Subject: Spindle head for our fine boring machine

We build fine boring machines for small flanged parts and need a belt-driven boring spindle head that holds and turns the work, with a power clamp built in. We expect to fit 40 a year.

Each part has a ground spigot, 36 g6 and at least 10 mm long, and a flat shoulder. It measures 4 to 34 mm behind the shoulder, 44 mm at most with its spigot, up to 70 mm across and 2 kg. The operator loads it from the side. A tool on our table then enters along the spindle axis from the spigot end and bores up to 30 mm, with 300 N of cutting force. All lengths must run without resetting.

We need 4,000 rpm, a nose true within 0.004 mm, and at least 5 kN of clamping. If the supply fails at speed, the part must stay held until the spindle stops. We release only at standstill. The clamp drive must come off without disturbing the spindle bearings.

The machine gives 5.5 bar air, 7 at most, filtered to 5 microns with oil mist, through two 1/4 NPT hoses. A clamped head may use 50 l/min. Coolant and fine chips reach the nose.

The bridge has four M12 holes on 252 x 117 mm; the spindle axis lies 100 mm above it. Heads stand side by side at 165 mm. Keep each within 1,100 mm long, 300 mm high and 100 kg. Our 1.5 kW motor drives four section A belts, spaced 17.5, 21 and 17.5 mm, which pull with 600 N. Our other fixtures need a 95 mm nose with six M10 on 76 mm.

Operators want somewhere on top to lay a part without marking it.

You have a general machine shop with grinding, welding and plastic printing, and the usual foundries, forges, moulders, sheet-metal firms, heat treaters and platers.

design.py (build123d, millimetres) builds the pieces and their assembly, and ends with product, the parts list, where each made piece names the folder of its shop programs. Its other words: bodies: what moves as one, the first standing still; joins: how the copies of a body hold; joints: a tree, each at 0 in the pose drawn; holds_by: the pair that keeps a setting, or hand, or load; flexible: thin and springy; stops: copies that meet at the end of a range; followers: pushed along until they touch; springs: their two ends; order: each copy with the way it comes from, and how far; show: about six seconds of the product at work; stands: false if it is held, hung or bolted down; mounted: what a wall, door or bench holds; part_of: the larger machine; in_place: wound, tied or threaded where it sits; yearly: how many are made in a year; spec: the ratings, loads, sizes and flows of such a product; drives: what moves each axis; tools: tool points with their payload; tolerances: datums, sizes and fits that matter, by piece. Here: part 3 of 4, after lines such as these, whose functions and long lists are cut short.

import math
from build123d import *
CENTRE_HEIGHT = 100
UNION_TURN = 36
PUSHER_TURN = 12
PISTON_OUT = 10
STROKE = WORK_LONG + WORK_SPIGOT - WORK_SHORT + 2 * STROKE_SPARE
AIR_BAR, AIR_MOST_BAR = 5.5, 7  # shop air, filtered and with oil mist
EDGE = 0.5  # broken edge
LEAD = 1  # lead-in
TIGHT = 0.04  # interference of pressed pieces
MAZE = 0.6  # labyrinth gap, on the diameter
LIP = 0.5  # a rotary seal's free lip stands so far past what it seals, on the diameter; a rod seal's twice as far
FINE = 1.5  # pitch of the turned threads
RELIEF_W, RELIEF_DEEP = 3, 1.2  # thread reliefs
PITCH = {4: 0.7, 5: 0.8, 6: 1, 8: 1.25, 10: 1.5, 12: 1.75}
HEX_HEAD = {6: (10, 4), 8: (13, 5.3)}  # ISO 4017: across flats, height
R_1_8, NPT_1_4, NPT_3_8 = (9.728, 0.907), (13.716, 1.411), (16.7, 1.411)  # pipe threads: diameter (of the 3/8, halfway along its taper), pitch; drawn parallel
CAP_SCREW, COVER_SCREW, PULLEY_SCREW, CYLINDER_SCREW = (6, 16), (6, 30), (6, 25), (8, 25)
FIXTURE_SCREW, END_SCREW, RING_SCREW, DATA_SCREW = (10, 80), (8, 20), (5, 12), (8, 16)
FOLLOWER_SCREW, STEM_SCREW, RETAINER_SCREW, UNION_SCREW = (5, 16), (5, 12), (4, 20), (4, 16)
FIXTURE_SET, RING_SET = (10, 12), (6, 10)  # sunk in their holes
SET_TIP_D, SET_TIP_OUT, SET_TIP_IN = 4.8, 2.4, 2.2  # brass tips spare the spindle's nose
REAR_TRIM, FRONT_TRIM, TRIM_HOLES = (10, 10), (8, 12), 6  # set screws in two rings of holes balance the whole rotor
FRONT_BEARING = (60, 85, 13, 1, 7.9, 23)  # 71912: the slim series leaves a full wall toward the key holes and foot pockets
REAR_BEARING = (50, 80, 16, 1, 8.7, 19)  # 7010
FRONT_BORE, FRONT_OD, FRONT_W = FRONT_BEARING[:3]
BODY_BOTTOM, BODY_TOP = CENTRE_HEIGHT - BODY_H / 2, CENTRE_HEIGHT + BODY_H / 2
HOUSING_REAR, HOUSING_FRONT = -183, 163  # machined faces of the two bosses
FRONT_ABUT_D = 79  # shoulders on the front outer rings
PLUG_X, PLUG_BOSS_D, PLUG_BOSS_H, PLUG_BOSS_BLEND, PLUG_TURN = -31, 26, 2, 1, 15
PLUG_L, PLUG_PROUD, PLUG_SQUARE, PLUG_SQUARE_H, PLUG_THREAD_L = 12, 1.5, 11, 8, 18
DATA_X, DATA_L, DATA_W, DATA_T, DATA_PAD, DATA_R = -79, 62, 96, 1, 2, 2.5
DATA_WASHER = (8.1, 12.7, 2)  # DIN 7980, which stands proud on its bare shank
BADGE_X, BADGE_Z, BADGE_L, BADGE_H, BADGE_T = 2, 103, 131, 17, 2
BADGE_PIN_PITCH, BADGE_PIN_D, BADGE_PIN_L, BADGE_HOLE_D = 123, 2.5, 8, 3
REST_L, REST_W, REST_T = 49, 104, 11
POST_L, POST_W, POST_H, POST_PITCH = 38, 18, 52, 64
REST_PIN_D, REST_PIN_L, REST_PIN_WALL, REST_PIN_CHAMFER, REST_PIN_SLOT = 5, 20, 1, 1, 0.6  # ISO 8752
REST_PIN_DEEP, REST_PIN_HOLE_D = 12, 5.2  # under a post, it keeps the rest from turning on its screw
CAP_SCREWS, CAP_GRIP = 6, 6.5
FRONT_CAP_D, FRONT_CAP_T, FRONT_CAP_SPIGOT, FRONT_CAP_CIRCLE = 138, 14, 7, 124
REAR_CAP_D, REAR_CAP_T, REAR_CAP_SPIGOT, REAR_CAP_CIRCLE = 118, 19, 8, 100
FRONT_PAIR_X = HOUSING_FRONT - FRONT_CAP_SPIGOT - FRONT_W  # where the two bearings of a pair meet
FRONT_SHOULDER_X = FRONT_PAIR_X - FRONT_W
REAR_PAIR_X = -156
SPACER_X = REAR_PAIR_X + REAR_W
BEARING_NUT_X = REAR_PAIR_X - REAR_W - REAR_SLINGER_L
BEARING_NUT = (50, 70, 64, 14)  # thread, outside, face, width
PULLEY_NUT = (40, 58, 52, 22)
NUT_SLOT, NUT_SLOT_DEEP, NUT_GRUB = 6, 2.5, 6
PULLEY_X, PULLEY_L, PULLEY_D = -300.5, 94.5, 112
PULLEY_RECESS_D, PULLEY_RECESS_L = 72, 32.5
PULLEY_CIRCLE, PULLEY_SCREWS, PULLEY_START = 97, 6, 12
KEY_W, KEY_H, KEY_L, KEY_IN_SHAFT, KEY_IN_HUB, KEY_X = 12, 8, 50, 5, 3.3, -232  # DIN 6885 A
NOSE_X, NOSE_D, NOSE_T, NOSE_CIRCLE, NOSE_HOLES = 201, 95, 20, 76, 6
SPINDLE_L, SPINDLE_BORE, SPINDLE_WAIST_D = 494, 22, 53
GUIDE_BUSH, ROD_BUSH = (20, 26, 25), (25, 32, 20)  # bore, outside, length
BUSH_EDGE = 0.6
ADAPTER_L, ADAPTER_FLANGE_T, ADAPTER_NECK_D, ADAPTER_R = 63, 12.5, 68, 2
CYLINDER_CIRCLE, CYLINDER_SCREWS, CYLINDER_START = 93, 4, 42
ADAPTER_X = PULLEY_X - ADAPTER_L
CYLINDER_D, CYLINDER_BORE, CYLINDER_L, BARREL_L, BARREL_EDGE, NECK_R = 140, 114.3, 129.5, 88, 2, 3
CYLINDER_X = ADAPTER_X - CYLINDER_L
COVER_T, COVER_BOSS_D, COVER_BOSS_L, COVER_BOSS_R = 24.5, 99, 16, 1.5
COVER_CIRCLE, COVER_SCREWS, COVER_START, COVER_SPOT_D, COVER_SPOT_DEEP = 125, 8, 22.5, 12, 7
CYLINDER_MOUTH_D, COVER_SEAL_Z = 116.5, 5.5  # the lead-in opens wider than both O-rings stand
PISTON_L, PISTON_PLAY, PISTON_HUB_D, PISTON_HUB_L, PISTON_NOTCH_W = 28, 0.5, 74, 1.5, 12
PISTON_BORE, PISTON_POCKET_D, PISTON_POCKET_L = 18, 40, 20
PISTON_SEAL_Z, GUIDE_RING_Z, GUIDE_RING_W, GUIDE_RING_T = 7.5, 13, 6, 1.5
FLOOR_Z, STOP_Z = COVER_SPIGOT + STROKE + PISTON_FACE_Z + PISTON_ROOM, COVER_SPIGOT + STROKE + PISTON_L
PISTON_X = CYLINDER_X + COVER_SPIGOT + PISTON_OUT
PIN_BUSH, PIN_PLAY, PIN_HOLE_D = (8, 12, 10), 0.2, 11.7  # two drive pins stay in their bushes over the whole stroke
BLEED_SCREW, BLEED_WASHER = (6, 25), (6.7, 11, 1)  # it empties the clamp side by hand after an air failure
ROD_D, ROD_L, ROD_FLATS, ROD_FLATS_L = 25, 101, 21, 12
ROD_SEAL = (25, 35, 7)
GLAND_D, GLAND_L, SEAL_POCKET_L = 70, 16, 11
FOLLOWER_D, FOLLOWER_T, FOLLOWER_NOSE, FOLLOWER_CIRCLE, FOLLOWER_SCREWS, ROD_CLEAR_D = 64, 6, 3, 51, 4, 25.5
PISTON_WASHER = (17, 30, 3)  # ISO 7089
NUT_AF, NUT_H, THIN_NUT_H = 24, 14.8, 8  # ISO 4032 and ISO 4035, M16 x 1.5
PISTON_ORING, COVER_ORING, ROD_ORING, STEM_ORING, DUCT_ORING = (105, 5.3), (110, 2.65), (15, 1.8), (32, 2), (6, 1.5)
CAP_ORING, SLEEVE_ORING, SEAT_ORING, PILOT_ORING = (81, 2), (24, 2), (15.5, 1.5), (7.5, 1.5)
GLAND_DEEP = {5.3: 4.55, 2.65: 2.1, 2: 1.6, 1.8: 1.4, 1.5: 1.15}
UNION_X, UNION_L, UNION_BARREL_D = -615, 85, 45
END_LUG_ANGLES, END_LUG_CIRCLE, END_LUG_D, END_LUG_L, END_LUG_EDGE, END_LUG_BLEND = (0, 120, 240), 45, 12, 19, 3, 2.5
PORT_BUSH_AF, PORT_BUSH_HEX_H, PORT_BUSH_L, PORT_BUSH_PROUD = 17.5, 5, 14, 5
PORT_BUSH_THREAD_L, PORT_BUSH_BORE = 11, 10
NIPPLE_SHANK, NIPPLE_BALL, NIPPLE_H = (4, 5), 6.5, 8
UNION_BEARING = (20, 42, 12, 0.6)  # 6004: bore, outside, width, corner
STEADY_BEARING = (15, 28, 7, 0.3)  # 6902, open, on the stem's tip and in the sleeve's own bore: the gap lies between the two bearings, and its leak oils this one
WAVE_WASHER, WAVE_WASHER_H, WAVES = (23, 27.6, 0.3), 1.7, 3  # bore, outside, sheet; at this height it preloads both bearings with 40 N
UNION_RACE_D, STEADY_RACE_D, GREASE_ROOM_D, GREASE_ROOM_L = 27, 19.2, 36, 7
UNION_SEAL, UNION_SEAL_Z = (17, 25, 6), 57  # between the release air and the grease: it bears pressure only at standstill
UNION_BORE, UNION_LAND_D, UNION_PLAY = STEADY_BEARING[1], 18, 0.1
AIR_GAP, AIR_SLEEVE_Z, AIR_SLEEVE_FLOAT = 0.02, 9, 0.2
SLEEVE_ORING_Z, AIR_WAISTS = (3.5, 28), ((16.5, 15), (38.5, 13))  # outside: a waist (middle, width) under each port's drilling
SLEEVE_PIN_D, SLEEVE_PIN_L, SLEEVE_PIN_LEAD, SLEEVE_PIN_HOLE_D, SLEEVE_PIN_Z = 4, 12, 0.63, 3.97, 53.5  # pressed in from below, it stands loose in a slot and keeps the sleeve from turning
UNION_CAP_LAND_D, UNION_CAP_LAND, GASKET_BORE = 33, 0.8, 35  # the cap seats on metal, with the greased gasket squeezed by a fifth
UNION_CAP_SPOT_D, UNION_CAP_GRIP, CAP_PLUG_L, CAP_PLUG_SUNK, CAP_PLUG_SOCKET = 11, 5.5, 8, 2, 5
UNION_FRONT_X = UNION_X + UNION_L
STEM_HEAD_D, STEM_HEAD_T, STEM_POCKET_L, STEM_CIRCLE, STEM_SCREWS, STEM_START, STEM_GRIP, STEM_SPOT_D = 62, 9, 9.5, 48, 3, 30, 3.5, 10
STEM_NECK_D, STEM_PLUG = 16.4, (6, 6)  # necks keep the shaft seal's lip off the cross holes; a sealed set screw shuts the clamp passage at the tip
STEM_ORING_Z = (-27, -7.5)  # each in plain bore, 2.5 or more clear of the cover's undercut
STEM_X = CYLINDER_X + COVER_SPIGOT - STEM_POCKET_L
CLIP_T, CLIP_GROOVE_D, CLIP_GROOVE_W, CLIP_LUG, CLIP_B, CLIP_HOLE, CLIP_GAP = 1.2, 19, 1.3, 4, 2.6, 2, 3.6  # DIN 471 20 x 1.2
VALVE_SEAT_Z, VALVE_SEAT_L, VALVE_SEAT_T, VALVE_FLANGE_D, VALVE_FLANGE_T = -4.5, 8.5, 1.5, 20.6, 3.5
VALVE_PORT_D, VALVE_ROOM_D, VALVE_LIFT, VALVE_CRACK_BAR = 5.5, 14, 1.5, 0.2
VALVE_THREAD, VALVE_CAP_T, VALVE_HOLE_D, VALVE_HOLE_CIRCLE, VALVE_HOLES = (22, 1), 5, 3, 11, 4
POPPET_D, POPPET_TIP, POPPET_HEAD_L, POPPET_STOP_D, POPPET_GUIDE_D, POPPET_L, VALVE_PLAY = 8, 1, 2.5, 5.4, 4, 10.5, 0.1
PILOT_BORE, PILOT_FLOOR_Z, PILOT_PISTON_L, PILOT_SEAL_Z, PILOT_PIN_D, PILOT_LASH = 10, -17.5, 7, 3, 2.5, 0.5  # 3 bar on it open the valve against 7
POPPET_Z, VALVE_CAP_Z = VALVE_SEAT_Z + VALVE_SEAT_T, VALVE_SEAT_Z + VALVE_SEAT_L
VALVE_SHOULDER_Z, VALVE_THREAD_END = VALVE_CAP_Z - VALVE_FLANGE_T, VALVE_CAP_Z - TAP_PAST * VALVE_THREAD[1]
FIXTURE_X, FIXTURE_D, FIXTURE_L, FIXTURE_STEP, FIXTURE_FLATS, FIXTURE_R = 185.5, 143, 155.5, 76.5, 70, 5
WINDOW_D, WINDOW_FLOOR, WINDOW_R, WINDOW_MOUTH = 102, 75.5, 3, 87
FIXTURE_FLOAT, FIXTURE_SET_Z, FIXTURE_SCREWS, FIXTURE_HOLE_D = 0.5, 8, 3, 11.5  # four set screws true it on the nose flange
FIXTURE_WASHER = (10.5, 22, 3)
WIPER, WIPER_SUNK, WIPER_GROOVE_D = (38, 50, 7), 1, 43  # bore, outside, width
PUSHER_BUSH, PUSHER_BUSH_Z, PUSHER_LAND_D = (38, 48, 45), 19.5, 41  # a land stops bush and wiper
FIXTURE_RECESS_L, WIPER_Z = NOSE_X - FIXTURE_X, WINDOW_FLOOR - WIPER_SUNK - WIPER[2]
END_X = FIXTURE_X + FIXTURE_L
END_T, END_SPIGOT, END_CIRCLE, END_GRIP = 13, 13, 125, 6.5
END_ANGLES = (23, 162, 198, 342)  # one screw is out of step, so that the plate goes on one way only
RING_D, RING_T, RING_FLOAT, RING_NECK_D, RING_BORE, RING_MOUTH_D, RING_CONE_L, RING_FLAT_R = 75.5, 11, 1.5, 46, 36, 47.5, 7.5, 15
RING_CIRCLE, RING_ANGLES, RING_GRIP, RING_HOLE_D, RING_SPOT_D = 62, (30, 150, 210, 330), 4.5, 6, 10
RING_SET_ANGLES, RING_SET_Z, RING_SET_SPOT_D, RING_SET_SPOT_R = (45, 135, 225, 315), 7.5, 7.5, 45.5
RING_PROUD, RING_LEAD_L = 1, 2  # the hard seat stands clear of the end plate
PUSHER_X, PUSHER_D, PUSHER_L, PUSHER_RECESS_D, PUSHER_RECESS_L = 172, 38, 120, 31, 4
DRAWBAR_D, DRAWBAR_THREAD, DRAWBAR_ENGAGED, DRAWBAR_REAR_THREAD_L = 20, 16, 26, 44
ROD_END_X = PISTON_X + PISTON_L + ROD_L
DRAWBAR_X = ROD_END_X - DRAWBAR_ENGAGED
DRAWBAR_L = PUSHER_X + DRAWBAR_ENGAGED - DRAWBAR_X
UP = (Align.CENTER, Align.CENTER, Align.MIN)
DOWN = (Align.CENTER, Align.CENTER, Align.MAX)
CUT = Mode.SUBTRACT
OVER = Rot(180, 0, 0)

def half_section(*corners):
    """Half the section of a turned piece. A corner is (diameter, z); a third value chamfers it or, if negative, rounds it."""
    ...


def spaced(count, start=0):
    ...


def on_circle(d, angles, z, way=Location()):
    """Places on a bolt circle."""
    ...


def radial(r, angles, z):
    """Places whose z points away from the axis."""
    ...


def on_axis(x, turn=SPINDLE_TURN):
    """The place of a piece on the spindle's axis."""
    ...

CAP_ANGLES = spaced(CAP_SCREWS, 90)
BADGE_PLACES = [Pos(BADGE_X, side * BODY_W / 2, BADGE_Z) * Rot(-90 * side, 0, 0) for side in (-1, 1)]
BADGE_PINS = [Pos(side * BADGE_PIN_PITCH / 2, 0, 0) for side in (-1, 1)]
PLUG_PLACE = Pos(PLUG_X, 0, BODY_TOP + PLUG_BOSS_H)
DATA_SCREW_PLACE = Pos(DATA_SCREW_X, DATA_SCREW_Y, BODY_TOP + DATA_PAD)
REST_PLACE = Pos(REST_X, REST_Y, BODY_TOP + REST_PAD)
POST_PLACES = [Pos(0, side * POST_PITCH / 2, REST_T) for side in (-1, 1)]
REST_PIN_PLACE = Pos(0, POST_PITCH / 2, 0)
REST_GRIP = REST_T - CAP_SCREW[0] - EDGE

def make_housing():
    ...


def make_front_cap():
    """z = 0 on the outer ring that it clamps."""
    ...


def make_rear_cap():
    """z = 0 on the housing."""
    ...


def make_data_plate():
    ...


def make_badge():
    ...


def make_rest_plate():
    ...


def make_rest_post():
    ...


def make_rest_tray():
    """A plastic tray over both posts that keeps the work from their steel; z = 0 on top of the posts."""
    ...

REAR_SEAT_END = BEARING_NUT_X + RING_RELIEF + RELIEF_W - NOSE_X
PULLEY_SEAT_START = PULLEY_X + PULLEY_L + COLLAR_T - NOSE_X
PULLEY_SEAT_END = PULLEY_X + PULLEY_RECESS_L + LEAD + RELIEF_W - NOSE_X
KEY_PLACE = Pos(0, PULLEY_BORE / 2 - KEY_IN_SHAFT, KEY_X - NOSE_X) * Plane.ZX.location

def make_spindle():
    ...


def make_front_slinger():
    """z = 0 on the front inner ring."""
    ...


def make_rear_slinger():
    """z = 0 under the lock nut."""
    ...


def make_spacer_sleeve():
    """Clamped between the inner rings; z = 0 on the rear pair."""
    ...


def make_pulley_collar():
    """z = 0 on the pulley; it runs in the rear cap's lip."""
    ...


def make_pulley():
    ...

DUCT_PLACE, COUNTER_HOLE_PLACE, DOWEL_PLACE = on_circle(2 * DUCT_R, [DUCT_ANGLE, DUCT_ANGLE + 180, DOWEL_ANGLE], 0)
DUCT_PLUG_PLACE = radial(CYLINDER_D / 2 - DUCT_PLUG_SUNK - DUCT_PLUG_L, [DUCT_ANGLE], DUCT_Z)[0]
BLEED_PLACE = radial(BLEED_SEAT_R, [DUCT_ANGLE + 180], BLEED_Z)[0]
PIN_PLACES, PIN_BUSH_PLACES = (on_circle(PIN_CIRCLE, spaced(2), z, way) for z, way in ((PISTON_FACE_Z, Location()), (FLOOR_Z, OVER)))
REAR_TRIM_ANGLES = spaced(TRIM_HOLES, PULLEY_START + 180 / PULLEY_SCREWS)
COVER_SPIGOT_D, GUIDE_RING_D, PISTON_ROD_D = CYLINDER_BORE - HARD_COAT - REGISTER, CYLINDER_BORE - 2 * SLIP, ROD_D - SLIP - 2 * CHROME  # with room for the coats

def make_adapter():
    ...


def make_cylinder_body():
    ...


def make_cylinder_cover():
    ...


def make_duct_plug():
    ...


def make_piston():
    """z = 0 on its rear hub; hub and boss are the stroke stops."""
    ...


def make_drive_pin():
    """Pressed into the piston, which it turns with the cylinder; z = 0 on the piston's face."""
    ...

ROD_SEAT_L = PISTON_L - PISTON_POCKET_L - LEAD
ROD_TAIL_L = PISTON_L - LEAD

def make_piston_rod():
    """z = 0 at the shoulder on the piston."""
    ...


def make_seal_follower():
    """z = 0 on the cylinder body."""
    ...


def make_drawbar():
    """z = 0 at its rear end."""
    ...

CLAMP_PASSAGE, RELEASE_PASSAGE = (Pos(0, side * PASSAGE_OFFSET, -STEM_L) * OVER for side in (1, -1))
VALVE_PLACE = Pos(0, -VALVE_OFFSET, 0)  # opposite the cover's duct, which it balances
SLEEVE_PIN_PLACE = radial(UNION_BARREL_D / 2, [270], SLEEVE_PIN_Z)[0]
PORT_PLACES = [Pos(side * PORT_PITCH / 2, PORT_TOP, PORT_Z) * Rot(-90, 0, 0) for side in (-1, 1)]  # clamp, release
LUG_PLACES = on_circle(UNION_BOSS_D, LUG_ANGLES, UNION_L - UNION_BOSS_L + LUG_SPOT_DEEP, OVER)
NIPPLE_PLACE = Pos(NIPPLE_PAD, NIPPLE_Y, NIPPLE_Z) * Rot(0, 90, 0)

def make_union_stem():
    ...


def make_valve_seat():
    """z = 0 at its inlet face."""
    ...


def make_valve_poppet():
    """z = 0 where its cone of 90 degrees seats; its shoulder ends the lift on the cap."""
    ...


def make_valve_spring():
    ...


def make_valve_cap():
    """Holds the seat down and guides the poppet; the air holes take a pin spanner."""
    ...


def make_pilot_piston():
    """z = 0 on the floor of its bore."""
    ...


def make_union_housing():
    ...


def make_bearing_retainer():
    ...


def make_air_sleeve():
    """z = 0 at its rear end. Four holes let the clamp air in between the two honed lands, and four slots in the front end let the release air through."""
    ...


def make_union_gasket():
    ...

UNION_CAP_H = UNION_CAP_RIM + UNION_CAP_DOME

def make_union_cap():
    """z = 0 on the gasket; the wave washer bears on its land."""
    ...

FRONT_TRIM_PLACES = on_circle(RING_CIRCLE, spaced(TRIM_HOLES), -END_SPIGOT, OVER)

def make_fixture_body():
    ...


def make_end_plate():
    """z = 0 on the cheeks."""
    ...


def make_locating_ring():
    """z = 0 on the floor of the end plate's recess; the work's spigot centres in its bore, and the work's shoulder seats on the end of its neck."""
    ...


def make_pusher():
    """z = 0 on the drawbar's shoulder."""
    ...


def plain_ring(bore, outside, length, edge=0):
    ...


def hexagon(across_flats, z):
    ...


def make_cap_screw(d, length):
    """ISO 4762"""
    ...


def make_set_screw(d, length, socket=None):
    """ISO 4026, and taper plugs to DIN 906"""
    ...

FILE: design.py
def make_tipped_screw(d, length):
    """A set screw that is bored for its brass tip."""
    with BuildPart() as screw:
        add(make_set_screw(d, length - SET_TIP_OUT))
        with Locations((0, 0, SET_TIP_OUT - length)):
            Cylinder(SET_TIP_D / 2, SET_TIP_IN, align=UP, mode=CUT)
    return screw.part


def make_screw_tip():
    with BuildPart() as tip:
        Cylinder(SET_TIP_D / 2, SET_TIP_OUT + SET_TIP_IN, align=UP)
        chamfer(tip.edges().sort_by(Axis.Z)[0], EDGE)
    return tip.part


def make_hex_nut(d, across_flats, height):
    corners = across_flats / math.cos(math.radians(30))
    bevel = (corners - across_flats) / 2 * math.tan(math.radians(30))
    with BuildPart() as nut:
        extrude(hexagon(across_flats, 0), height)
        revolve(half_section((d, 0), (across_flats - EDGE, 0), (corners + EDGE, bevel + EDGE), (corners + EDGE, height - bevel - EDGE), (across_flats - EDGE, height), (d, height)), Axis.Z, mode=Mode.INTERSECT)
    return nut.part


def make_hex_bolt(d, length):
    across_flats, height = HEX_HEAD[d]
    with BuildPart() as bolt:
        extrude(hexagon(across_flats, 0), height)
        revolve(half_section((0, 0), (across_flats + 3 * height, 0), (across_flats - EDGE, height), (0, height)), Axis.Z, mode=Mode.INTERSECT)
        revolve(half_section((0, -length), (d, -length, EDGE), (d, 0), (0, 0)), Axis.Z)
    return bolt.part

def make_lock_nut(d, outside, face, width, axial=False):
    """Precision lock nut with three locking screws; it presses with z = 0."""
    with BuildPart() as nut:
        revolve(half_section((d, 0), (outside, 0, (outside - face) / 2), (outside, width), (d, width)), Axis.Z)
        with PolarLocations(outside / 2, 3, 60):
            Box(2 * NUT_SLOT_DEEP, NUT_SLOT, 3 * width, mode=CUT)
        with Locations(*(on_circle((d + outside) / 2, spaced(3), width) if axial else radial(outside / 2, spaced(3), 0.58 * width))):
            Cylinder(NUT_GRUB / 2, 2, mode=CUT)
            Cylinder(NUT_GRUB / 4, 4, mode=CUT)
    return nut.part


def make_outer_ring(bore, outside, width, corner, ball, balls):
    """Angular contact bearing: a high shoulder at its back, z = 0, relieved at the front; a seal at each side runs just clear of the inner ring."""
    mean = (bore + outside) / 2
    with BuildPart() as ring:
        revolve(half_section(
            (mean + 0.4 * ball, 0), (outside, 0, corner), (outside, width, corner), (mean + 0.94 * ball, width),
            (mean + 0.94 * ball, width / 2), (mean + 0.4 * ball, width / 2)), Axis.Z)
        with Locations((0, 0, width / 2)):
            Torus(mean / 2, 0.52 * ball, mode=CUT)
        with Locations((0, 0, EDGE), (0, 0, width - EDGE - LEAD)):
            add(plain_ring(mean - 0.6 * ball + MAZE, mean + ball, LEAD))
    return ring.part


def make_inner_ring(bore, outside, width, corner, ball, balls):
    """With its balls and cage."""
    mean = (bore + outside) / 2
    with BuildPart() as ring:
        revolve(half_section((bore, 0, corner), (mean - 0.6 * ball, 0), (mean - 0.6 * ball, width), (bore, width, corner)), Axis.Z)
        with BuildSketch(Plane.XZ):
            with Locations((mean / 2, width / 2)):
                Rectangle(0.24 * ball, 0.7 * width)
        revolve(axis=Axis.Z)
        with Locations((0, 0, width / 2)):
            with PolarLocations(mean / 2, balls):
                Sphere(ball / 2)
    return ring.part


def make_key():
    with BuildPart() as key:
        with BuildSketch():
            SlotOverall(KEY_L, KEY_W)
        extrude(amount=KEY_H)
        chamfer(key.edges().filter_by(Axis.Z, reverse=True), EDGE)
    return key.part


def make_oring(bore, cord):
    with BuildPart() as ring:
        Torus((bore + cord) / 2, cord / 2)
    return ring.part


def make_rod_seal(bore, outside, height):
    """A U-cup: heel on z = 0, lips toward the pressure."""
    w = outside - bore
    with BuildPart() as seal:
        revolve(half_section(
            (bore + 0.5 * w, 0.55 * height), (bore + 0.3 * w, height), (bore + 0.12 * w, height), (bore - 2 * LIP, 0.82 * height), (bore + 0.05 * w, 0.4 * height), (bore + 0.05 * w, 0),
            (bore + 0.95 * w, 0), (bore + 0.95 * w, 0.4 * height), (outside + 2 * LIP, 0.82 * height), (bore + 0.88 * w, height), (bore + 0.7 * w, height)), Axis.Z)
    return seal.part


def make_rotary_seal(bore, outside, height):
    """One short lip, which looks toward the pressure at z = 0."""
    w = outside - bore
    with BuildPart() as seal:
        revolve(half_section(
            (bore + LIP, 0.1 * height), (bore + 0.3 * w, 0.1 * height), (bore + 0.4 * w, 0.6 * height), (bore + 0.7 * w, 0.6 * height), (bore + 0.7 * w, 0), (outside + LIP, 0),
            (outside + LIP, height), (bore + LIP, height), (bore + LIP, 0.6 * height), (bore - LIP, 0.35 * height), (bore - LIP, 0.2 * height)), Axis.Z)
    return seal.part


def make_wiper(bore, outside, width):
    """Its lip stands out of the case's face, z = width."""
    lip = (bore + WIPER_GROOVE_D) / 2
    with BuildPart() as wiper:
        revolve(half_section(
            (lip, 0), (outside, 0, EDGE), (outside, width, EDGE), (WIPER_GROOVE_D + LEAD, width), (WIPER_GROOVE_D, width - 2 * LEAD),
            (lip, width + WIPER_SUNK), (bore - LIP, width + WIPER_SUNK), (bore - LIP, width), (lip, width / 2)), Axis.Z)
    return wiper.part


def make_circlip():
    inner, across = CLIP_GROOVE_D / 2, (CLIP_GAP + CLIP_LUG) / 2
    with BuildPart() as ring:
        with BuildSketch():
            with Locations((0, 0.2 * CLIP_B)):
                Circle(inner + 0.8 * CLIP_B)
            with Locations((-across, -0.6 * inner), (across, -0.6 * inner)):
                Rectangle(CLIP_LUG, inner + CLIP_LUG, align=(Align.CENTER, Align.MAX))
            Circle(inner + CLIP_LUG, mode=Mode.INTERSECT)
            Circle(inner, mode=CUT)
            Rectangle(CLIP_GAP, inner + 2 * CLIP_LUG, align=(Align.CENTER, Align.MAX), mode=CUT)
            down = math.sqrt((inner + CLIP_LUG - CLIP_HOLE) ** 2 - across**2)
            with Locations((-across, -down), (across, -down)):
                Circle(CLIP_HOLE / 2, mode=CUT)
        extrude(amount=CLIP_T)
    return ring.part


def make_port_bush():
    """Hexagon reducing bush, 3/8 NPT outside and 1/4 NPT inside; z = 0 under the hexagon."""
    with BuildPart() as bush:
        add(make_hex_nut(NPT_1_4[0], PORT_BUSH_AF, PORT_BUSH_HEX_H))
        thread_end = PORT_BUSH_HEX_H - PORT_BUSH_THREAD_L
        revolve(half_section(
            (NPT_1_4[0], 0), (NPT_3_8[0], 0), (NPT_3_8[0], -PORT_BUSH_L, EDGE), (PORT_BUSH_BORE, -PORT_BUSH_L), (PORT_BUSH_BORE, thread_end - LEAD), (NPT_1_4[0], thread_end)), Axis.Z)
        with Locations((0, 0, PORT_BUSH_HEX_H)):  # countersunk mouth
            Cone(NPT_1_4[0] / 2, NPT_1_4[0] / 2 + EDGE, EDGE, align=DOWN, mode=CUT)
    return bush.part


def make_square_plug():
    """z = 0 under the square."""
    with BuildPart() as plug:
        revolve(half_section((0, -PLUG_L), (NPT_3_8[0], -PLUG_L, LEAD), (NPT_3_8[0], 0, EDGE), (0, 0)), Axis.Z)
        with BuildSketch():
            RectangleRounded(PLUG_SQUARE, PLUG_SQUARE, LEAD)
        extrude(amount=PLUG_SQUARE_H)
        chamfer(plug.edges().group_by(Axis.Z)[-1], EDGE)
    return plug.part


def make_grease_nipple():
    d, length = NIPPLE_SHANK
    crest = d + TIGHT  # its serrations are drawn plain
    with BuildPart() as nipple:
        revolve(half_section((0, -length), (crest, -length, EDGE), (crest, 0), (NIPPLE_BALL, 0), (NIPPLE_BALL, LEAD), (d, 2 * LEAD), (d, NIPPLE_H - LEAD), (0, NIPPLE_H - LEAD)), Axis.Z)
        with Locations((0, 0, NIPPLE_H - NIPPLE_BALL / 2 + EDGE)):
            Sphere(NIPPLE_BALL / 2)
        with Locations((0, 0, NIPPLE_H)):
            Cylinder(NIPPLE_BALL, LEAD, align=UP, mode=CUT)
    return nipple.part


def make_spring_pin():
    """ISO 8752, as driven"""
    with BuildPart() as pin:
        with Locations((0, 0, -REST_PIN_L / 2)):
            Cylinder(REST_PIN_D / 2, REST_PIN_L)
            chamfer(pin.edges().filter_by(GeomType.CIRCLE), REST_PIN_CHAMFER, 0.5 * REST_PIN_WALL)
            Cylinder(REST_PIN_D / 2 - REST_PIN_WALL, REST_PIN_L, mode=CUT)
        with Locations((0, -REST_PIN_D / 2, -REST_PIN_L / 2)):
            Box(REST_PIN_SLOT, REST_PIN_D, REST_PIN_L, mode=CUT)
    return pin.part


def make_dowel_pin(d, length, lead):
    """ISO 8734; z = 0 at the chamfered end, which goes in first."""
    with BuildPart() as pin:
        with Locations((0, 0, lead)):
            Cylinder(d / 2, length - lead, align=UP)
        fillet(pin.edges().sort_by(Axis.Z)[-1], 0.08 * d)
        Cone(d / 2 - lead * math.tan(math.radians(15)), d / 2, lead, align=UP)
    return pin.part


def make_wave_washer(bore, outside, sheet):
    """At its working height; the lower crests lie on z = 0."""
    rise = (WAVE_WASHER_H - sheet) / 2
    rims = [Edge.make_spline([(d / 2 * math.cos(a), d / 2 * math.sin(a), rise * (1 + math.cos(WAVES * a))) for a in map(math.radians, spaced(12 * WAVES))], periodic=True)
            for d in (bore, outside)]
    with BuildPart() as washer:
        extrude(Face.make_surface_from_curves(*rims), sheet, dir=(0, 0, 1))
    return washer.part


def make_grooved_pin(head_d=4.4, head_h=1.5):
    """ISO 8746, as driven"""
    with BuildPart() as pin:
        revolve(half_section((0, -BADGE_PIN_L), (BADGE_PIN_D, -BADGE_PIN_L, EDGE), (BADGE_PIN_D, 0), (0, 0)), Axis.Z)
        with BuildSketch(Plane.XZ):
            with BuildLine():
                TangentArc((0, head_h), (head_d / 2, 0), tangent=(1, 0))
                Polyline((head_d / 2, 0), (0, 0), (0, head_h))
            make_face()
        revolve(axis=Axis.Z)
    return pin.part


# ======== Assembly

if __name__ == "__main__":
    at_front_cap, at_rear_cap = on_axis(FRONT_PAIR_X + FRONT_W, 0), on_axis(HOUSING_REAR, 0)
    at_data, at_rest = DATA_SCREW_PLACE * Pos(0, 0, DATA_T), REST_PLACE
    at_adapter, at_cylinder, at_piston, at_stem = on_axis(ADAPTER_X), on_axis(CYLINDER_X), on_axis(PISTON_X), on_axis(STEM_X)
    at_gland = on_axis(ADAPTER_X - GLAND_L)
    at_union, at_union_cap = on_axis(UNION_X, UNION_TURN), on_axis(UNION_X - UNION_CAP_LAND, UNION_TURN)
    at_union_bearing, at_steady_bearing, at_valve = on_axis(UNION_FRONT_X - UNION_BEARING[2]), on_axis(UNION_X + WAVE_WASHER_H), at_stem * VALVE_PLACE
    at_fixture, at_end, at_ring = on_axis(FIXTURE_X), on_axis(END_X), on_axis(END_X + END_T - RING_T)
    back_to_back = (Location(), OVER)

    front_outer, front_inner = make_outer_ring(*FRONT_BEARING), make_inner_ring(*FRONT_BEARING)
    rear_outer, rear_inner = make_outer_ring(*REAR_BEARING), make_inner_ring(*REAR_BEARING)
    cap_screw, badge, badge_pin = make_cap_screw(*CAP_SCREW), make_badge(), make_grooved_pin()

    def copies(base, places, piece):
        return [base * place * piece for place in places]

    def along(*stations):
        return [Pos(0, 0, z) for z in stations]

    assembly = Compound(children=[
        Location() * make_housing(),  # Housing-1
        at_front_cap * make_front_cap(),  # Front cap-1
        at_front_cap * Pos(0, 0, FRONT_CAP_SPIGOT / 2) * make_oring(*CAP_ORING),  # Front cap O-ring-1
        *copies(at_front_cap, on_circle(FRONT_CAP_CIRCLE, CAP_ANGLES, FRONT_CAP_SPIGOT + CAP_GRIP), cap_screw),  # Front cap screw
        at_rear_cap * make_rear_cap(),  # Rear cap-1
        *copies(at_rear_cap, on_circle(REAR_CAP_CIRCLE, CAP_ANGLES, -CAP_GRIP, OVER), cap_screw),  # Rear cap screw
        Pos(DATA_X, 0, BODY_TOP + DATA_PAD) * make_data_plate(),  # Data plate-1
        at_data * plain_ring(*DATA_WASHER),  # Data plate washer-1
        at_data * Pos(0, 0, DATA_WASHER[2]) * make_cap_screw(*DATA_SCREW),  # Data plate screw-1
        PLUG_PLACE * Pos(0, 0, PLUG_PROUD) * Rot(0, 0, PLUG_TURN) * make_square_plug(),  # Housing plug-1
        *[place * badge for place in BADGE_PLACES],  # Badge
        *[place * pin * Pos(0, 0, BADGE_T) * badge_pin for place in BADGE_PLACES for pin in BADGE_PINS],  # Badge pin
        at_rest * REST_PIN_PLACE * Pos(0, 0, REST_PIN_L - REST_PIN_DEEP) * Rot(0, 0, 90) * make_spring_pin(),  # Rest pin-1
        at_rest * make_rest_plate(),  # Rest plate-1
        *copies(at_rest, POST_PLACES, make_rest_post()),  # Rest post
        at_rest * Pos(0, 0, REST_GRIP) * cap_screw,  # Rest screw-1
        at_rest * Pos(0, 0, REST_T + POST_H) * make_rest_tray(),  # Rest tray-1

        on_axis(NOSE_X) * make_spindle(),  # Spindle-1
        on_axis(NOSE_X - SPINDLE_L) * plain_ring(*GUIDE_BUSH, BUSH_EDGE),  # Guide bush-1
        on_axis(FRONT_PAIR_X + FRONT_W) * make_front_slinger(),  # Front slinger-1
        *copies(on_axis(FRONT_PAIR_X), back_to_back, front_outer),  # Front bearing outer ring
        *copies(on_axis(FRONT_PAIR_X), back_to_back, front_inner),  # Front bearing inner ring
        on_axis(SPACER_X) * make_spacer_sleeve(),  # Spacer sleeve-1
        *copies(on_axis(REAR_PAIR_X), back_to_back, rear_outer),  # Rear bearing outer ring
        *copies(on_axis(REAR_PAIR_X), back_to_back, rear_inner),  # Rear bearing inner ring
        on_axis(BEARING_NUT_X) * make_rear_slinger(),  # Rear slinger-1
        on_axis(BEARING_NUT_X) * OVER * make_lock_nut(*BEARING_NUT),  # Spindle lock nut-1
        on_axis(PULLEY_X + PULLEY_L) * make_pulley_collar(),  # Pulley collar-1
        on_axis(NOSE_X) * KEY_PLACE * make_key(),  # Pulley key-1
        on_axis(PULLEY_X) * make_pulley(),  # Pulley-1
        on_axis(PULLEY_X + PULLEY_RECESS_L) * OVER * make_lock_nut(*PULLEY_NUT, axial=True),  # Pulley lock nut-1

        at_adapter * make_adapter(),  # Adapter-1
        *copies(at_adapter, on_circle(PULLEY_CIRCLE, spaced(PULLEY_SCREWS, PULLEY_START), ADAPTER_L - ADAPTER_FLANGE_T, OVER), make_hex_bolt(*PULLEY_SCREW)),  # Adapter screw
        *copies(at_adapter, on_circle(CYLINDER_CIRCLE, spaced(CYLINDER_SCREWS, CYLINDER_START), ADAPTER_FLANGE_T), make_hex_bolt(*CYLINDER_SCREW)),  # Cylinder screw
        *copies(at_adapter, on_circle(PULLEY_CIRCLE, REAR_TRIM_ANGLES[::3], ADAPTER_L - ADAPTER_FLANGE_T + LEAD, OVER), make_set_screw(*REAR_TRIM)),  # Rear trim screw
        at_cylinder * make_cylinder_body(),  # Cylinder body-1
        at_cylinder * DOWEL_PLACE * Pos(0, 0, REST_PIN_DEEP) * make_spring_pin(),  # Cover dowel-1
        *copies(at_cylinder, [place * OVER for place in PIN_BUSH_PLACES], plain_ring(*PIN_BUSH, EDGE)),  # Pin bush
        at_cylinder * Pos(0, 0, STOP_Z + EDGE) * plain_ring(*ROD_BUSH, BUSH_EDGE),  # Rod bush-1
        at_gland * Pos(0, 0, -FOLLOWER_NOSE) * OVER * make_rod_seal(*ROD_SEAL),  # Rod seal-1
        at_gland * make_seal_follower(),  # Seal follower-1
        *copies(at_gland, on_circle(FOLLOWER_CIRCLE, spaced(FOLLOWER_SCREWS), FOLLOWER_T), make_cap_screw(*FOLLOWER_SCREW)),  # Follower screw
        at_cylinder * make_cylinder_cover(),  # Cylinder cover-1
        at_cylinder * Pos(0, 0, COVER_SEAL_Z) * make_oring(*COVER_ORING),  # Cover O-ring-1
        at_cylinder * DUCT_PLACE * Pos(0, 0, -GLAND_DEEP[DUCT_ORING[1]] / 2) * make_oring(*DUCT_ORING),  # Duct O-ring-1
        at_cylinder * DUCT_PLUG_PLACE * make_duct_plug(),  # Duct plug-1
        at_cylinder * BLEED_PLACE * plain_ring(*BLEED_WASHER),  # Bleed washer-1
        at_cylinder * BLEED_PLACE * Pos(0, 0, BLEED_WASHER[2]) * make_cap_screw(*BLEED_SCREW),  # Bleed screw-1
        *copies(at_cylinder, on_circle(COVER_CIRCLE, spaced(COVER_SCREWS, COVER_START), COVER_SPOT_DEEP - COVER_T, OVER), make_cap_screw(*COVER_SCREW)),  # Cover screw
        at_piston * make_piston(),  # Piston-1
        at_piston * Pos(0, 0, PISTON_SEAL_Z) * make_oring(*PISTON_ORING),  # Piston O-ring-1
        at_piston * Pos(0, 0, GUIDE_RING_Z) * plain_ring(GUIDE_RING_D - 2 * GUIDE_RING_T, GUIDE_RING_D, GUIDE_RING_W),  # Piston guide ring-1
        *copies(at_piston, PIN_PLACES, make_drive_pin()),  # Drive pin
        at_piston * Pos(0, 0, PISTON_L) * make_piston_rod(),  # Piston rod-1
        at_piston * Pos(0, 0, PISTON_L - ROD_SEAT_L / 2) * make_oring(*ROD_ORING),  # Rod O-ring-1
        at_piston * Pos(0, 0, PISTON_POCKET_L) * OVER * plain_ring(*PISTON_WASHER),  # Piston washer-1
        at_piston * Pos(0, 0, PISTON_POCKET_L - PISTON_WASHER[2]) * OVER * make_hex_nut(DRAWBAR_THREAD, NUT_AF, NUT_H),  # Piston nut-1
        on_axis(DRAWBAR_X) * make_drawbar(),  # Drawbar-1
        on_axis(ROD_END_X) * make_hex_nut(DRAWBAR_THREAD, NUT_AF, THIN_NUT_H),  # Jam nut-1

        at_stem * make_union_stem(),  # Union stem-1
        at_stem * CLAMP_PASSAGE * make_set_screw(*STEM_PLUG),  # Stem plug-1
        at_valve * Pos(0, 0, PILOT_FLOOR_Z) * make_pilot_piston(),  # Pilot piston-1
        at_valve * Pos(0, 0, PILOT_FLOOR_Z + PILOT_SEAL_Z) * make_oring(*PILOT_ORING),  # Pilot O-ring-1
        at_valve * Pos(0, 0, VALVE_SEAT_Z) * make_valve_seat(),  # Valve seat-1
        at_valve * Pos(0, 0, VALVE_SEAT_Z + (VALVE_SEAT_L - VALVE_FLANGE_T) / 2) * make_oring(*SEAT_ORING),  # Seat O-ring-1
        at_valve * Pos(0, 0, POPPET_Z) * make_valve_poppet(),  # Valve poppet-1
        at_valve * Pos(0, 0, POPPET_Z + POPPET_HEAD_L) * make_valve_spring(),  # Valve spring-1
        at_valve * Pos(0, 0, VALVE_CAP_Z + VALVE_CAP_T) * OVER * make_valve_cap(),  # Valve cap-1
        *copies(at_stem, along(*STEM_ORING_Z), make_oring(*STEM_ORING)),  # Stem O-ring
        *copies(at_stem, on_circle(STEM_CIRCLE, spaced(STEM_SCREWS, STEM_START), STEM_GRIP), make_cap_screw(*STEM_SCREW)),  # Stem screw
        at_union_bearing * plain_ring(UNION_BEARING[0], UNION_RACE_D, *UNION_BEARING[2:]),  # Union bearing inner ring-1
        at_union_bearing * plain_ring(UNION_RACE_D + UNION_PLAY, *UNION_BEARING[1:]),  # Union bearing outer ring-1
        at_union_bearing * Pos(0, 0, -CLIP_T) * make_circlip(),  # Union circlip-1
        at_steady_bearing * plain_ring(STEADY_BEARING[0], STEADY_RACE_D, *STEADY_BEARING[2:]),  # Steady bearing inner ring-1
        at_steady_bearing * plain_ring(STEADY_RACE_D + UNION_PLAY, *STEADY_BEARING[1:]),  # Steady bearing outer ring-1
        at_union * make_union_housing(),  # Union housing-1
        at_union * Pos(0, 0, UNION_L) * make_bearing_retainer(),  # Bearing retainer-1
        *copies(at_union, LUG_PLACES, make_cap_screw(*RETAINER_SCREW)),  # Retainer screw
        at_union * Pos(0, 0, UNION_SEAL_Z) * make_rotary_seal(*UNION_SEAL),  # Rotary seal-1
        at_union * Pos(0, 0, AIR_SLEEVE_Z) * make_air_sleeve(),  # Air sleeve-1
        *copies(at_union * Pos(0, 0, AIR_SLEEVE_Z), along(*SLEEVE_ORING_Z), make_oring(*SLEEVE_ORING)),  # Sleeve O-ring
        at_union * SLEEVE_PIN_PLACE * Pos(0, 0, -SLEEVE_PIN_L) * make_dowel_pin(SLEEVE_PIN_D, SLEEVE_PIN_L, SLEEVE_PIN_LEAD),  # Air sleeve dowel-1
        at_union * make_wave_washer(*WAVE_WASHER),  # Wave washer-1
        at_union_cap * make_union_gasket(),  # Union gasket-1
        at_union_cap * make_union_cap(),  # Union cap-1
        *copies(at_union_cap, on_circle(END_LUG_CIRCLE, END_LUG_ANGLES, -UNION_CAP_GRIP, OVER), make_cap_screw(*UNION_SCREW)),  # Union cap screw
        at_union_cap * Pos(0, 0, CAP_PLUG_SUNK - UNION_CAP_H) * OVER * make_set_screw(R_1_8[0], CAP_PLUG_L, CAP_PLUG_SOCKET),  # Union plug-1
        *copies(at_union, [place * Pos(0, 0, PORT_BUSH_PROUD) * Rot(0, 0, 30) for place in PORT_PLACES], make_port_bush()),  # Port bush
        at_union * NIPPLE_PLACE * make_grease_nipple(),  # Grease nipple-1

        at_fixture * make_fixture_body(),  # Fixture body-1
        at_fixture * Pos(0, 0, PUSHER_BUSH_Z) * plain_ring(*PUSHER_BUSH, BUSH_EDGE),  # Pusher bush-1
        at_fixture * Pos(0, 0, WIPER_Z) * make_wiper(*WIPER),  # Pusher wiper-1
        *copies(at_fixture, on_circle(NOSE_CIRCLE, spaced(FIXTURE_SCREWS), WINDOW_FLOOR), plain_ring(*FIXTURE_WASHER, EDGE)),  # Fixture washer
        *copies(at_fixture, on_circle(NOSE_CIRCLE, spaced(FIXTURE_SCREWS), WINDOW_FLOOR + FIXTURE_WASHER[2]), make_cap_screw(*FIXTURE_SCREW)),  # Fixture screw
        *copies(at_fixture, radial(NOSE_D / 2 + FIXTURE_SET[1], spaced(4), FIXTURE_SET_Z), make_tipped_screw(*FIXTURE_SET)),  # Fixture set screw
        *copies(at_fixture, radial(NOSE_D / 2, spaced(4), FIXTURE_SET_Z), make_screw_tip()),  # Set screw tip
        on_axis(PUSHER_X, PUSHER_TURN) * make_pusher(),  # Pusher-1

        at_end * make_end_plate(),  # End plate-1
        *copies(at_end, on_circle(END_CIRCLE, END_ANGLES, END_GRIP), make_cap_screw(*END_SCREW)),  # End plate screw
        *copies(at_end, [place * Pos(0, 0, -LEAD) for place in FRONT_TRIM_PLACES[::3]], make_set_screw(*FRONT_TRIM)),  # Front trim screw
        at_ring * make_locating_ring(),  # Locating ring-1
        *copies(at_ring, on_circle(RING_CIRCLE, RING_ANGLES, RING_GRIP), make_cap_screw(*RING_SCREW)),  # Ring screw
        *copies(at_end, radial(RING_D / 2 + RING_SET[1], RING_SET_ANGLES, RING_SET_Z), make_set_screw(*RING_SET)),  # Ring set screw
    ])


# ======== Product


def made(folder, material, finish, *threads):
    return {"folder": folder, "material": material, "finish": finish, **({"threads": list(threads)} if threads else {})}


def bought(name, material, finish, grams, *threads):
    return {"bought": name, "material": material, "finish": finish, "grams": grams, **({"threads": list(threads)} if threads else {})}


def screw(size, standard="ISO4762"):
    return {"bought": f"{standard} M{size[0]}x{size[1]}", "finish": BLACK}


def locked_screw(size, standard="ISO4762"):
    return {"bought": f"{screw(size, standard)['bought']} {THREAD_LOCK}", "finish": BLACK}


def oring(size):
    return {"bought": f"ORING {size[0]}x{size[1]}", "material": "rubber NBR"}


def thread(male, d, pitch, start, end, place=Location()):
    return {"male": male, "d": d, "pitch": pitch, "from": point(place, start), "to": point(place, end)}


def point(place, z=0):
    return [round(v, 3) for v in (place * Pos(0, 0, z)).position]


def held(d, z, size, ra=0.8, true=None, place=Location()):
    """The tolerance of a turned piece's diameter at z; true: its run-out to the datums."""
    return {"at": spot(d, z, place), "size": size, "ra": ra, **({"position": true} if true else {})}


def grooved(d, z, ring):
    """The tolerance of an O-ring's groove."""
    return held(d - 2 * GLAND_DEEP[ring[1]], z, "h9", 1.6)


def faced(d, z, within):
    """The tolerance of a face: all of it lies so near its place, which also bounds its wobble."""
    return {"at": spot(d, z), "place": within}


def spot(d, z, place=Location()):
    return point(place * Pos(d / 2, 0, z))


def limits(*features, datums=()):
    return {"general": GENERAL, **({"datums": list(datums)} if datums else {}), "features": list(features)}


def each(name, count):
    return [f"{name}-{k + 1}" for k in range(count)]


def put(names, way, travel):
    return {"put": [names] if isinstance(names, str) else names, "from": way, "travel": travel}


def out_of(place):
    """The way in which a place's z points."""
    return [round(v, 5) for v in Plane(place).z_dir]


def bearing(name, k):
    return [f"{name} bearing outer ring-{k}", f"{name} bearing inner ring-{k}"]


NOSE, TAIL, ABOVE = [1, 0, 0], [-1, 0, 0], [0, 0, 1]
# The work goes in sideways between the pusher and the ring's seat, which open to 45, and hangs in the ring by its spigot of 36 g6 until it is clamped.
# Shorter work may have a longer spigot, up to 44 in all
OPENED, CLOSED = -PISTON_OUT, STROKE - PISTON_OUT
WORK_POINT = [END_X - END_SPIGOT - RING_PROUD, 0, CENTRE_HEIGHT]
SHOULDER_POINT = [FRONT_SHOULDER_X, (FRONT_ABUT_D + FRONT_OD) / 4, CENTRE_HEIGHT]
VALVE_AXIS = on_axis(STEM_X) * VALVE_PLACE
PUSH, PUSH_MOST = (round((bar - VALVE_CRACK_BAR) / 10 * math.pi * CYLINDER_BORE**2 / 4, -2) for bar in (AIR_BAR, AIR_MOST_BAR))
ALUMINIUM, ALLOY, C45, CASE = "aluminium 6061-T6", "alloy steel 42CrMo4", "steel C45", "case-hardening steel 16MnCr5"
BLACK, BROWNED, GROUND, BRIGHT, GREEN = "blackened steel", "#5e5350 blackened steel", "ground steel", "aluminium", "#737d5e paint"
# Both pairs are matched back to back for about 300 N of preload, and greased for life behind their own seals; the rear outer rings float in their seat.
FRONT_NAME = "angular contact bearing 71912, 60 x 85 x 13, 15 deg, P4, two non-contact seals"
REAR_NAME = "angular contact bearing 7010, 50 x 80 x 16, 15 deg, P4, two non-contact seals"
TIPPED_NAME = "set screw with brass tip M10 x 12, socket 5"
GENERAL = "ISO 2768-mK"
THREAD_LOCK = "with thread lock"  # medium strength, so that hand tools undo it
JOURNAL_BAND = [-0.008, 0]
AIR_BAND = 0.005  # of the union's lands, by air gauge: stems and sleeves are paired to a gap of 0.02 to 0.026 on the diameter
SINTERED = "sintered bronze SINT-A50, oil-soaked"
SPRING_PIN = bought("slotted spring pin ISO 8752 5 x 20, heavy duty, 17.54 kN", "spring steel", BLACK, 1.8)

product = {
    "name": "Boring spindle head with rotating air actuator",
    "yearly": 40,
    "part_of": "fine boring machine",
    "pieces": {
        "Housing": made("housing", "cast iron GJL-300", GREEN),
        "Front cap": made("front_cap", C45, BROWNED),
        "Front cap O-ring": oring(CAP_ORING),
        "Front cap screw": locked_screw(CAP_SCREW),
        "Rear cap": made("rear_cap", C45, BROWNED),
        "Rear cap screw": locked_screw(CAP_SCREW),
        "Data plate": made("data_plate", "aluminium 5052-H32", BRIGHT),
        "Data plate washer": bought("spring lock washer M8, DIN 7980, square section, 8.1 x 12.7 x 2", "spring steel", "zinc steel", 1),
        "Data plate screw": screw(DATA_SCREW),
        "Housing plug": bought("square head pipe plug 3/8 NPT", "cast iron", GREEN, 27, thread(True, *NPT_3_8, 0, -PLUG_L)),
        "Badge": made("badge", ALUMINIUM, "#9a3a36 paint"),
        "Badge pin": bought("grooved pin 2.5 x 8, round head, steel, ISO 8746", "mild steel", "zinc steel", 0.4),
        "Rest pin": SPRING_PIN,
        "Rest plate": made("rest_plate", "mild steel S235", BROWNED),
        "Rest post": made("rest_post", "mild steel S235", BROWNED),
        "Rest screw": locked_screw(CAP_SCREW),
        "Rest tray": made("rest_tray", "PETG", "#dba24a plastic"),  # printed

        "Spindle": made("spindle", ALLOY, GROUND, thread(True, BEARING_NUT[0], FINE, REAR_SEAT_END - RELIEF_W, PULLEY_SEAT_START), thread(True, PULLEY_NUT[0], FINE, PULLEY_SEAT_END - RELIEF_W, -SPINDLE_L)),
        "Guide bush": bought("sintered bronze bush 20 x 26 x 25", SINTERED, "bronze", 36),
        "Front slinger": made("front_slinger", C45, BLACK),
        "Front bearing outer ring": bought(FRONT_NAME, "bearing steel 100Cr6", GROUND, 85),
        "Front bearing inner ring": bought(FRONT_NAME, "bearing steel 100Cr6 ring and rolling elements, cage", GROUND, 110),
        "Spacer sleeve": made("spacer_sleeve", C45, "steel"),
        "Rear bearing outer ring": bought(REAR_NAME, "bearing steel 100Cr6", GROUND, 117),
        "Rear bearing inner ring": bought(REAR_NAME, "bearing steel 100Cr6 ring and rolling elements, cage", GROUND, 143),
        "Rear slinger": made("rear_slinger", C45, "steel"),
        "Spindle lock nut": bought("precision lock nut M50 x 1.5, 70 x 14, radial screws", ALLOY, BLACK, 195, thread(False, BEARING_NUT[0], FINE, 0, BEARING_NUT[3])),
        "Pulley collar": made("pulley_collar", C45, BLACK),
        "Pulley key": bought("parallel key DIN6885 A 12 x 8 x 50, steel C45", C45, "bright steel", 36),
        "Pulley": made("pulley", ALUMINIUM, BRIGHT),
        "Pulley lock nut": bought("precision lock nut M40 x 1.5, 58 x 22, axial screws", ALLOY, BLACK, 225, thread(False, PULLEY_NUT[0], FINE, 0, PULLEY_NUT[3])),

        "Adapter": made("adapter", ALUMINIUM, BRIGHT),
        "Adapter screw": locked_screw(PULLEY_SCREW, "ISO4017"),
        "Cylinder screw": locked_screw(CYLINDER_SCREW, "ISO4017"),
        "Rear trim screw": locked_screw(REAR_TRIM, "ISO4026"),
        "Cylinder body": made("cylinder_body", ALUMINIUM, BRIGHT),
        "Cover dowel": SPRING_PIN,
        "Pin bush": bought("sintered bronze bush 8 x 12 x 10", SINTERED, "bronze", 4.15),
        "Rod bush": bought("sintered bronze bush 25 x 32 x 20", SINTERED, "bronze", 42),
        "Rod seal": bought("pneumatic rod seal 25 x 35 x 7, NBR U-cup, 12 bar", "rubber NBR", "black rubber", 3),
        "Seal follower": made("seal_follower", "brass C360", "brass"),
        "Follower screw": locked_screw(FOLLOWER_SCREW),
        "Cylinder cover": made("cylinder_cover", ALUMINIUM, BRIGHT),
        "Cover O-ring": oring(COVER_ORING),
        "Duct O-ring": oring(DUCT_ORING),
        "Duct plug": made("duct_plug", ALUMINIUM, BRIGHT),
        "Bleed washer": bought("bonded sealing washer M6, 6.7 x 11 x 1, steel with NBR lip", "mild steel", "zinc steel", 0.45),
        "Bleed screw": locked_screw(BLEED_SCREW),
        "Cover screw": locked_screw(COVER_SCREW),
        "Piston": made("piston", ALUMINIUM, BRIGHT),
        "Piston O-ring": oring(PISTON_ORING),
        "Piston guide ring": {**bought("piston guide strip 6 x 1.5, carbon-filled PTFE, scarf cut", "PTFE", "black plastic", 7), "flexible": True},
        "Drive pin": made("drive_pin", C45, "steel"),
        "Piston rod": made("piston_rod", ALLOY, "chrome", thread(True, DRAWBAR_THREAD, FINE, -ROD_SEAT_L - RELIEF_W, -ROD_TAIL_L), thread(False, DRAWBAR_THREAD, FINE, ROD_L, ROD_L - DRAWBAR_ENGAGED - 2 * FINE)),
        "Rod O-ring": oring(ROD_ORING),
        "Piston washer": {"bought": "ISO7089 M16"},
        "Piston nut": {"bought": f"ISO4032 M16x1.5 {THREAD_LOCK}"},
        "Drawbar": made("drawbar", ALLOY, GROUND, thread(True, DRAWBAR_THREAD, FINE, 0, DRAWBAR_REAR_THREAD_L - RELIEF_W), thread(True, DRAWBAR_THREAD, FINE, DRAWBAR_L - DRAWBAR_ENGAGED + RELIEF_W, DRAWBAR_L)),
        "Jam nut": {"bought": "ISO4035 M16x1.5"},

        "Union stem": made("union_stem", ALLOY, GROUND, thread(False, *VALVE_THREAD, STEM_HEAD_T, VALVE_THREAD_END, VALVE_PLACE)),
        "Stem plug": locked_screw(STEM_PLUG, "ISO4026"),
        "Pilot piston": made("pilot_piston", "brass C360", "brass"),
        "Pilot O-ring": oring(PILOT_ORING),
        "Valve seat": made("valve_seat", "brass C360", "brass"),
        "Seat O-ring": oring(SEAT_ORING),
        "Valve poppet": made("valve_poppet", "acetal (POM)", "white plastic"),
        "Valve spring": made("valve_spring", "stainless steel 304", "stainless steel"),
        "Valve cap": made("valve_cap", "brass C360", "brass", thread(True, *VALVE_THREAD, 0, VALVE_CAP_T)),
        "Stem O-ring": oring(STEM_ORING),
        "Stem screw": locked_screw(STEM_SCREW),
        "Union bearing inner ring": {"bought": "BEARING 6004"},
        "Union bearing outer ring": {"bought": "BEARING 6004"},
        "Union circlip": {**bought("shaft circlip DIN 471 20 x 1.2, groove 19 x 1.3", "spring steel", BLACK, 1.3), "flexible": True},
        "Steady bearing inner ring": {"bought": "BEARING 6902"},
        "Steady bearing outer ring": {"bought": "BEARING 6902"},
        "Wave washer": {**bought("wave spring washer for bearing 6001, 27.6 x 23 x 0.3, 40 N", "spring steel", "bright steel", 0.43), "flexible": True},
        "Union housing": made("union_housing", "aluminium A356", "cast aluminium"),
        "Bearing retainer": made("bearing_retainer", C45, "steel"),
        "Retainer screw": locked_screw(RETAINER_SCREW),
        "Rotary seal": bought("pressure shaft seal 17 x 25 x 6, FKM, short lip, 10 bar at standstill, 10 m/s without pressure", "rubber FKM", "black rubber", 2.5),
        "Air sleeve": made("air_sleeve", "bronze CuSn12", "bronze"),
        "Sleeve O-ring": oring(SLEEVE_ORING),
        "Air sleeve dowel": bought("hardened dowel pin 4 m6 x 12, steel, ISO 8734", "hardened steel, 60 HRC", GROUND, 1.18),
        "Union gasket": made("union_gasket", "rubber NBR", "black rubber"),
        "Union cap": made("union_cap", ALUMINIUM, BRIGHT),
        "Union cap screw": locked_screw(UNION_SCREW),
        "Union plug": bought("taper screw plug DIN906 R1/8, steel, hexagon socket 5", "mild steel S235", BLACK, 3.6, thread(True, *R_1_8, 0, -CAP_PLUG_L)),
        "Port bush": bought("hexagon reducing bush 3/8 NPT x 1/4 NPT", "mild steel S235", BROWNED, 18, thread(True, *NPT_3_8, 0, -PORT_BUSH_L), thread(False, *NPT_1_4, PORT_BUSH_HEX_H, PORT_BUSH_HEX_H - PORT_BUSH_THREAD_L)),
        "Grease nipple": bought("drive-in grease nipple, 4 mm serrated shank, straight", "mild steel S235", "steel", 2),

        "Fixture body": made("fixture_body", ALLOY, BROWNED),
        "Pusher bush": bought("sintered bronze bush 38 x 48 x 45", SINTERED, "bronze", 200),
        "Pusher wiper": bought("rod wiper 38 x 50 x 7, NBR lip in a steel case", "rubber NBR", "#7d7460 steel", 16),
        "Fixture washer": bought("hardened flat washer for M10, 10.5 x 22 x 3", C45, BLACK, 7),
        "Fixture screw": locked_screw(FIXTURE_SCREW),
        "Fixture set screw": bought(f"{TIPPED_NAME}, {THREAD_LOCK}", "steel, 45H", BLACK, 3.83, thread(True, FIXTURE_SET[0], PITCH[FIXTURE_SET[0]], 0, SET_TIP_OUT - FIXTURE_SET[1])),
        "Set screw tip": bought(f"{TIPPED_NAME}, {THREAD_LOCK}", "brass", "brass", 0.7),
        "Pusher": made("pusher", CASE, "#7a756c steel", thread(False, DRAWBAR_THREAD, FINE, 0, DRAWBAR_ENGAGED + 2 * FINE)),
        "End plate": made("end_plate", ALLOY, BROWNED),
        "End plate screw": locked_screw(END_SCREW),
        "Front trim screw": locked_screw(FRONT_TRIM, "ISO4026"),
        "Locating ring": made("locating_ring", CASE, BROWNED),
        "Ring screw": locked_screw(RING_SCREW),
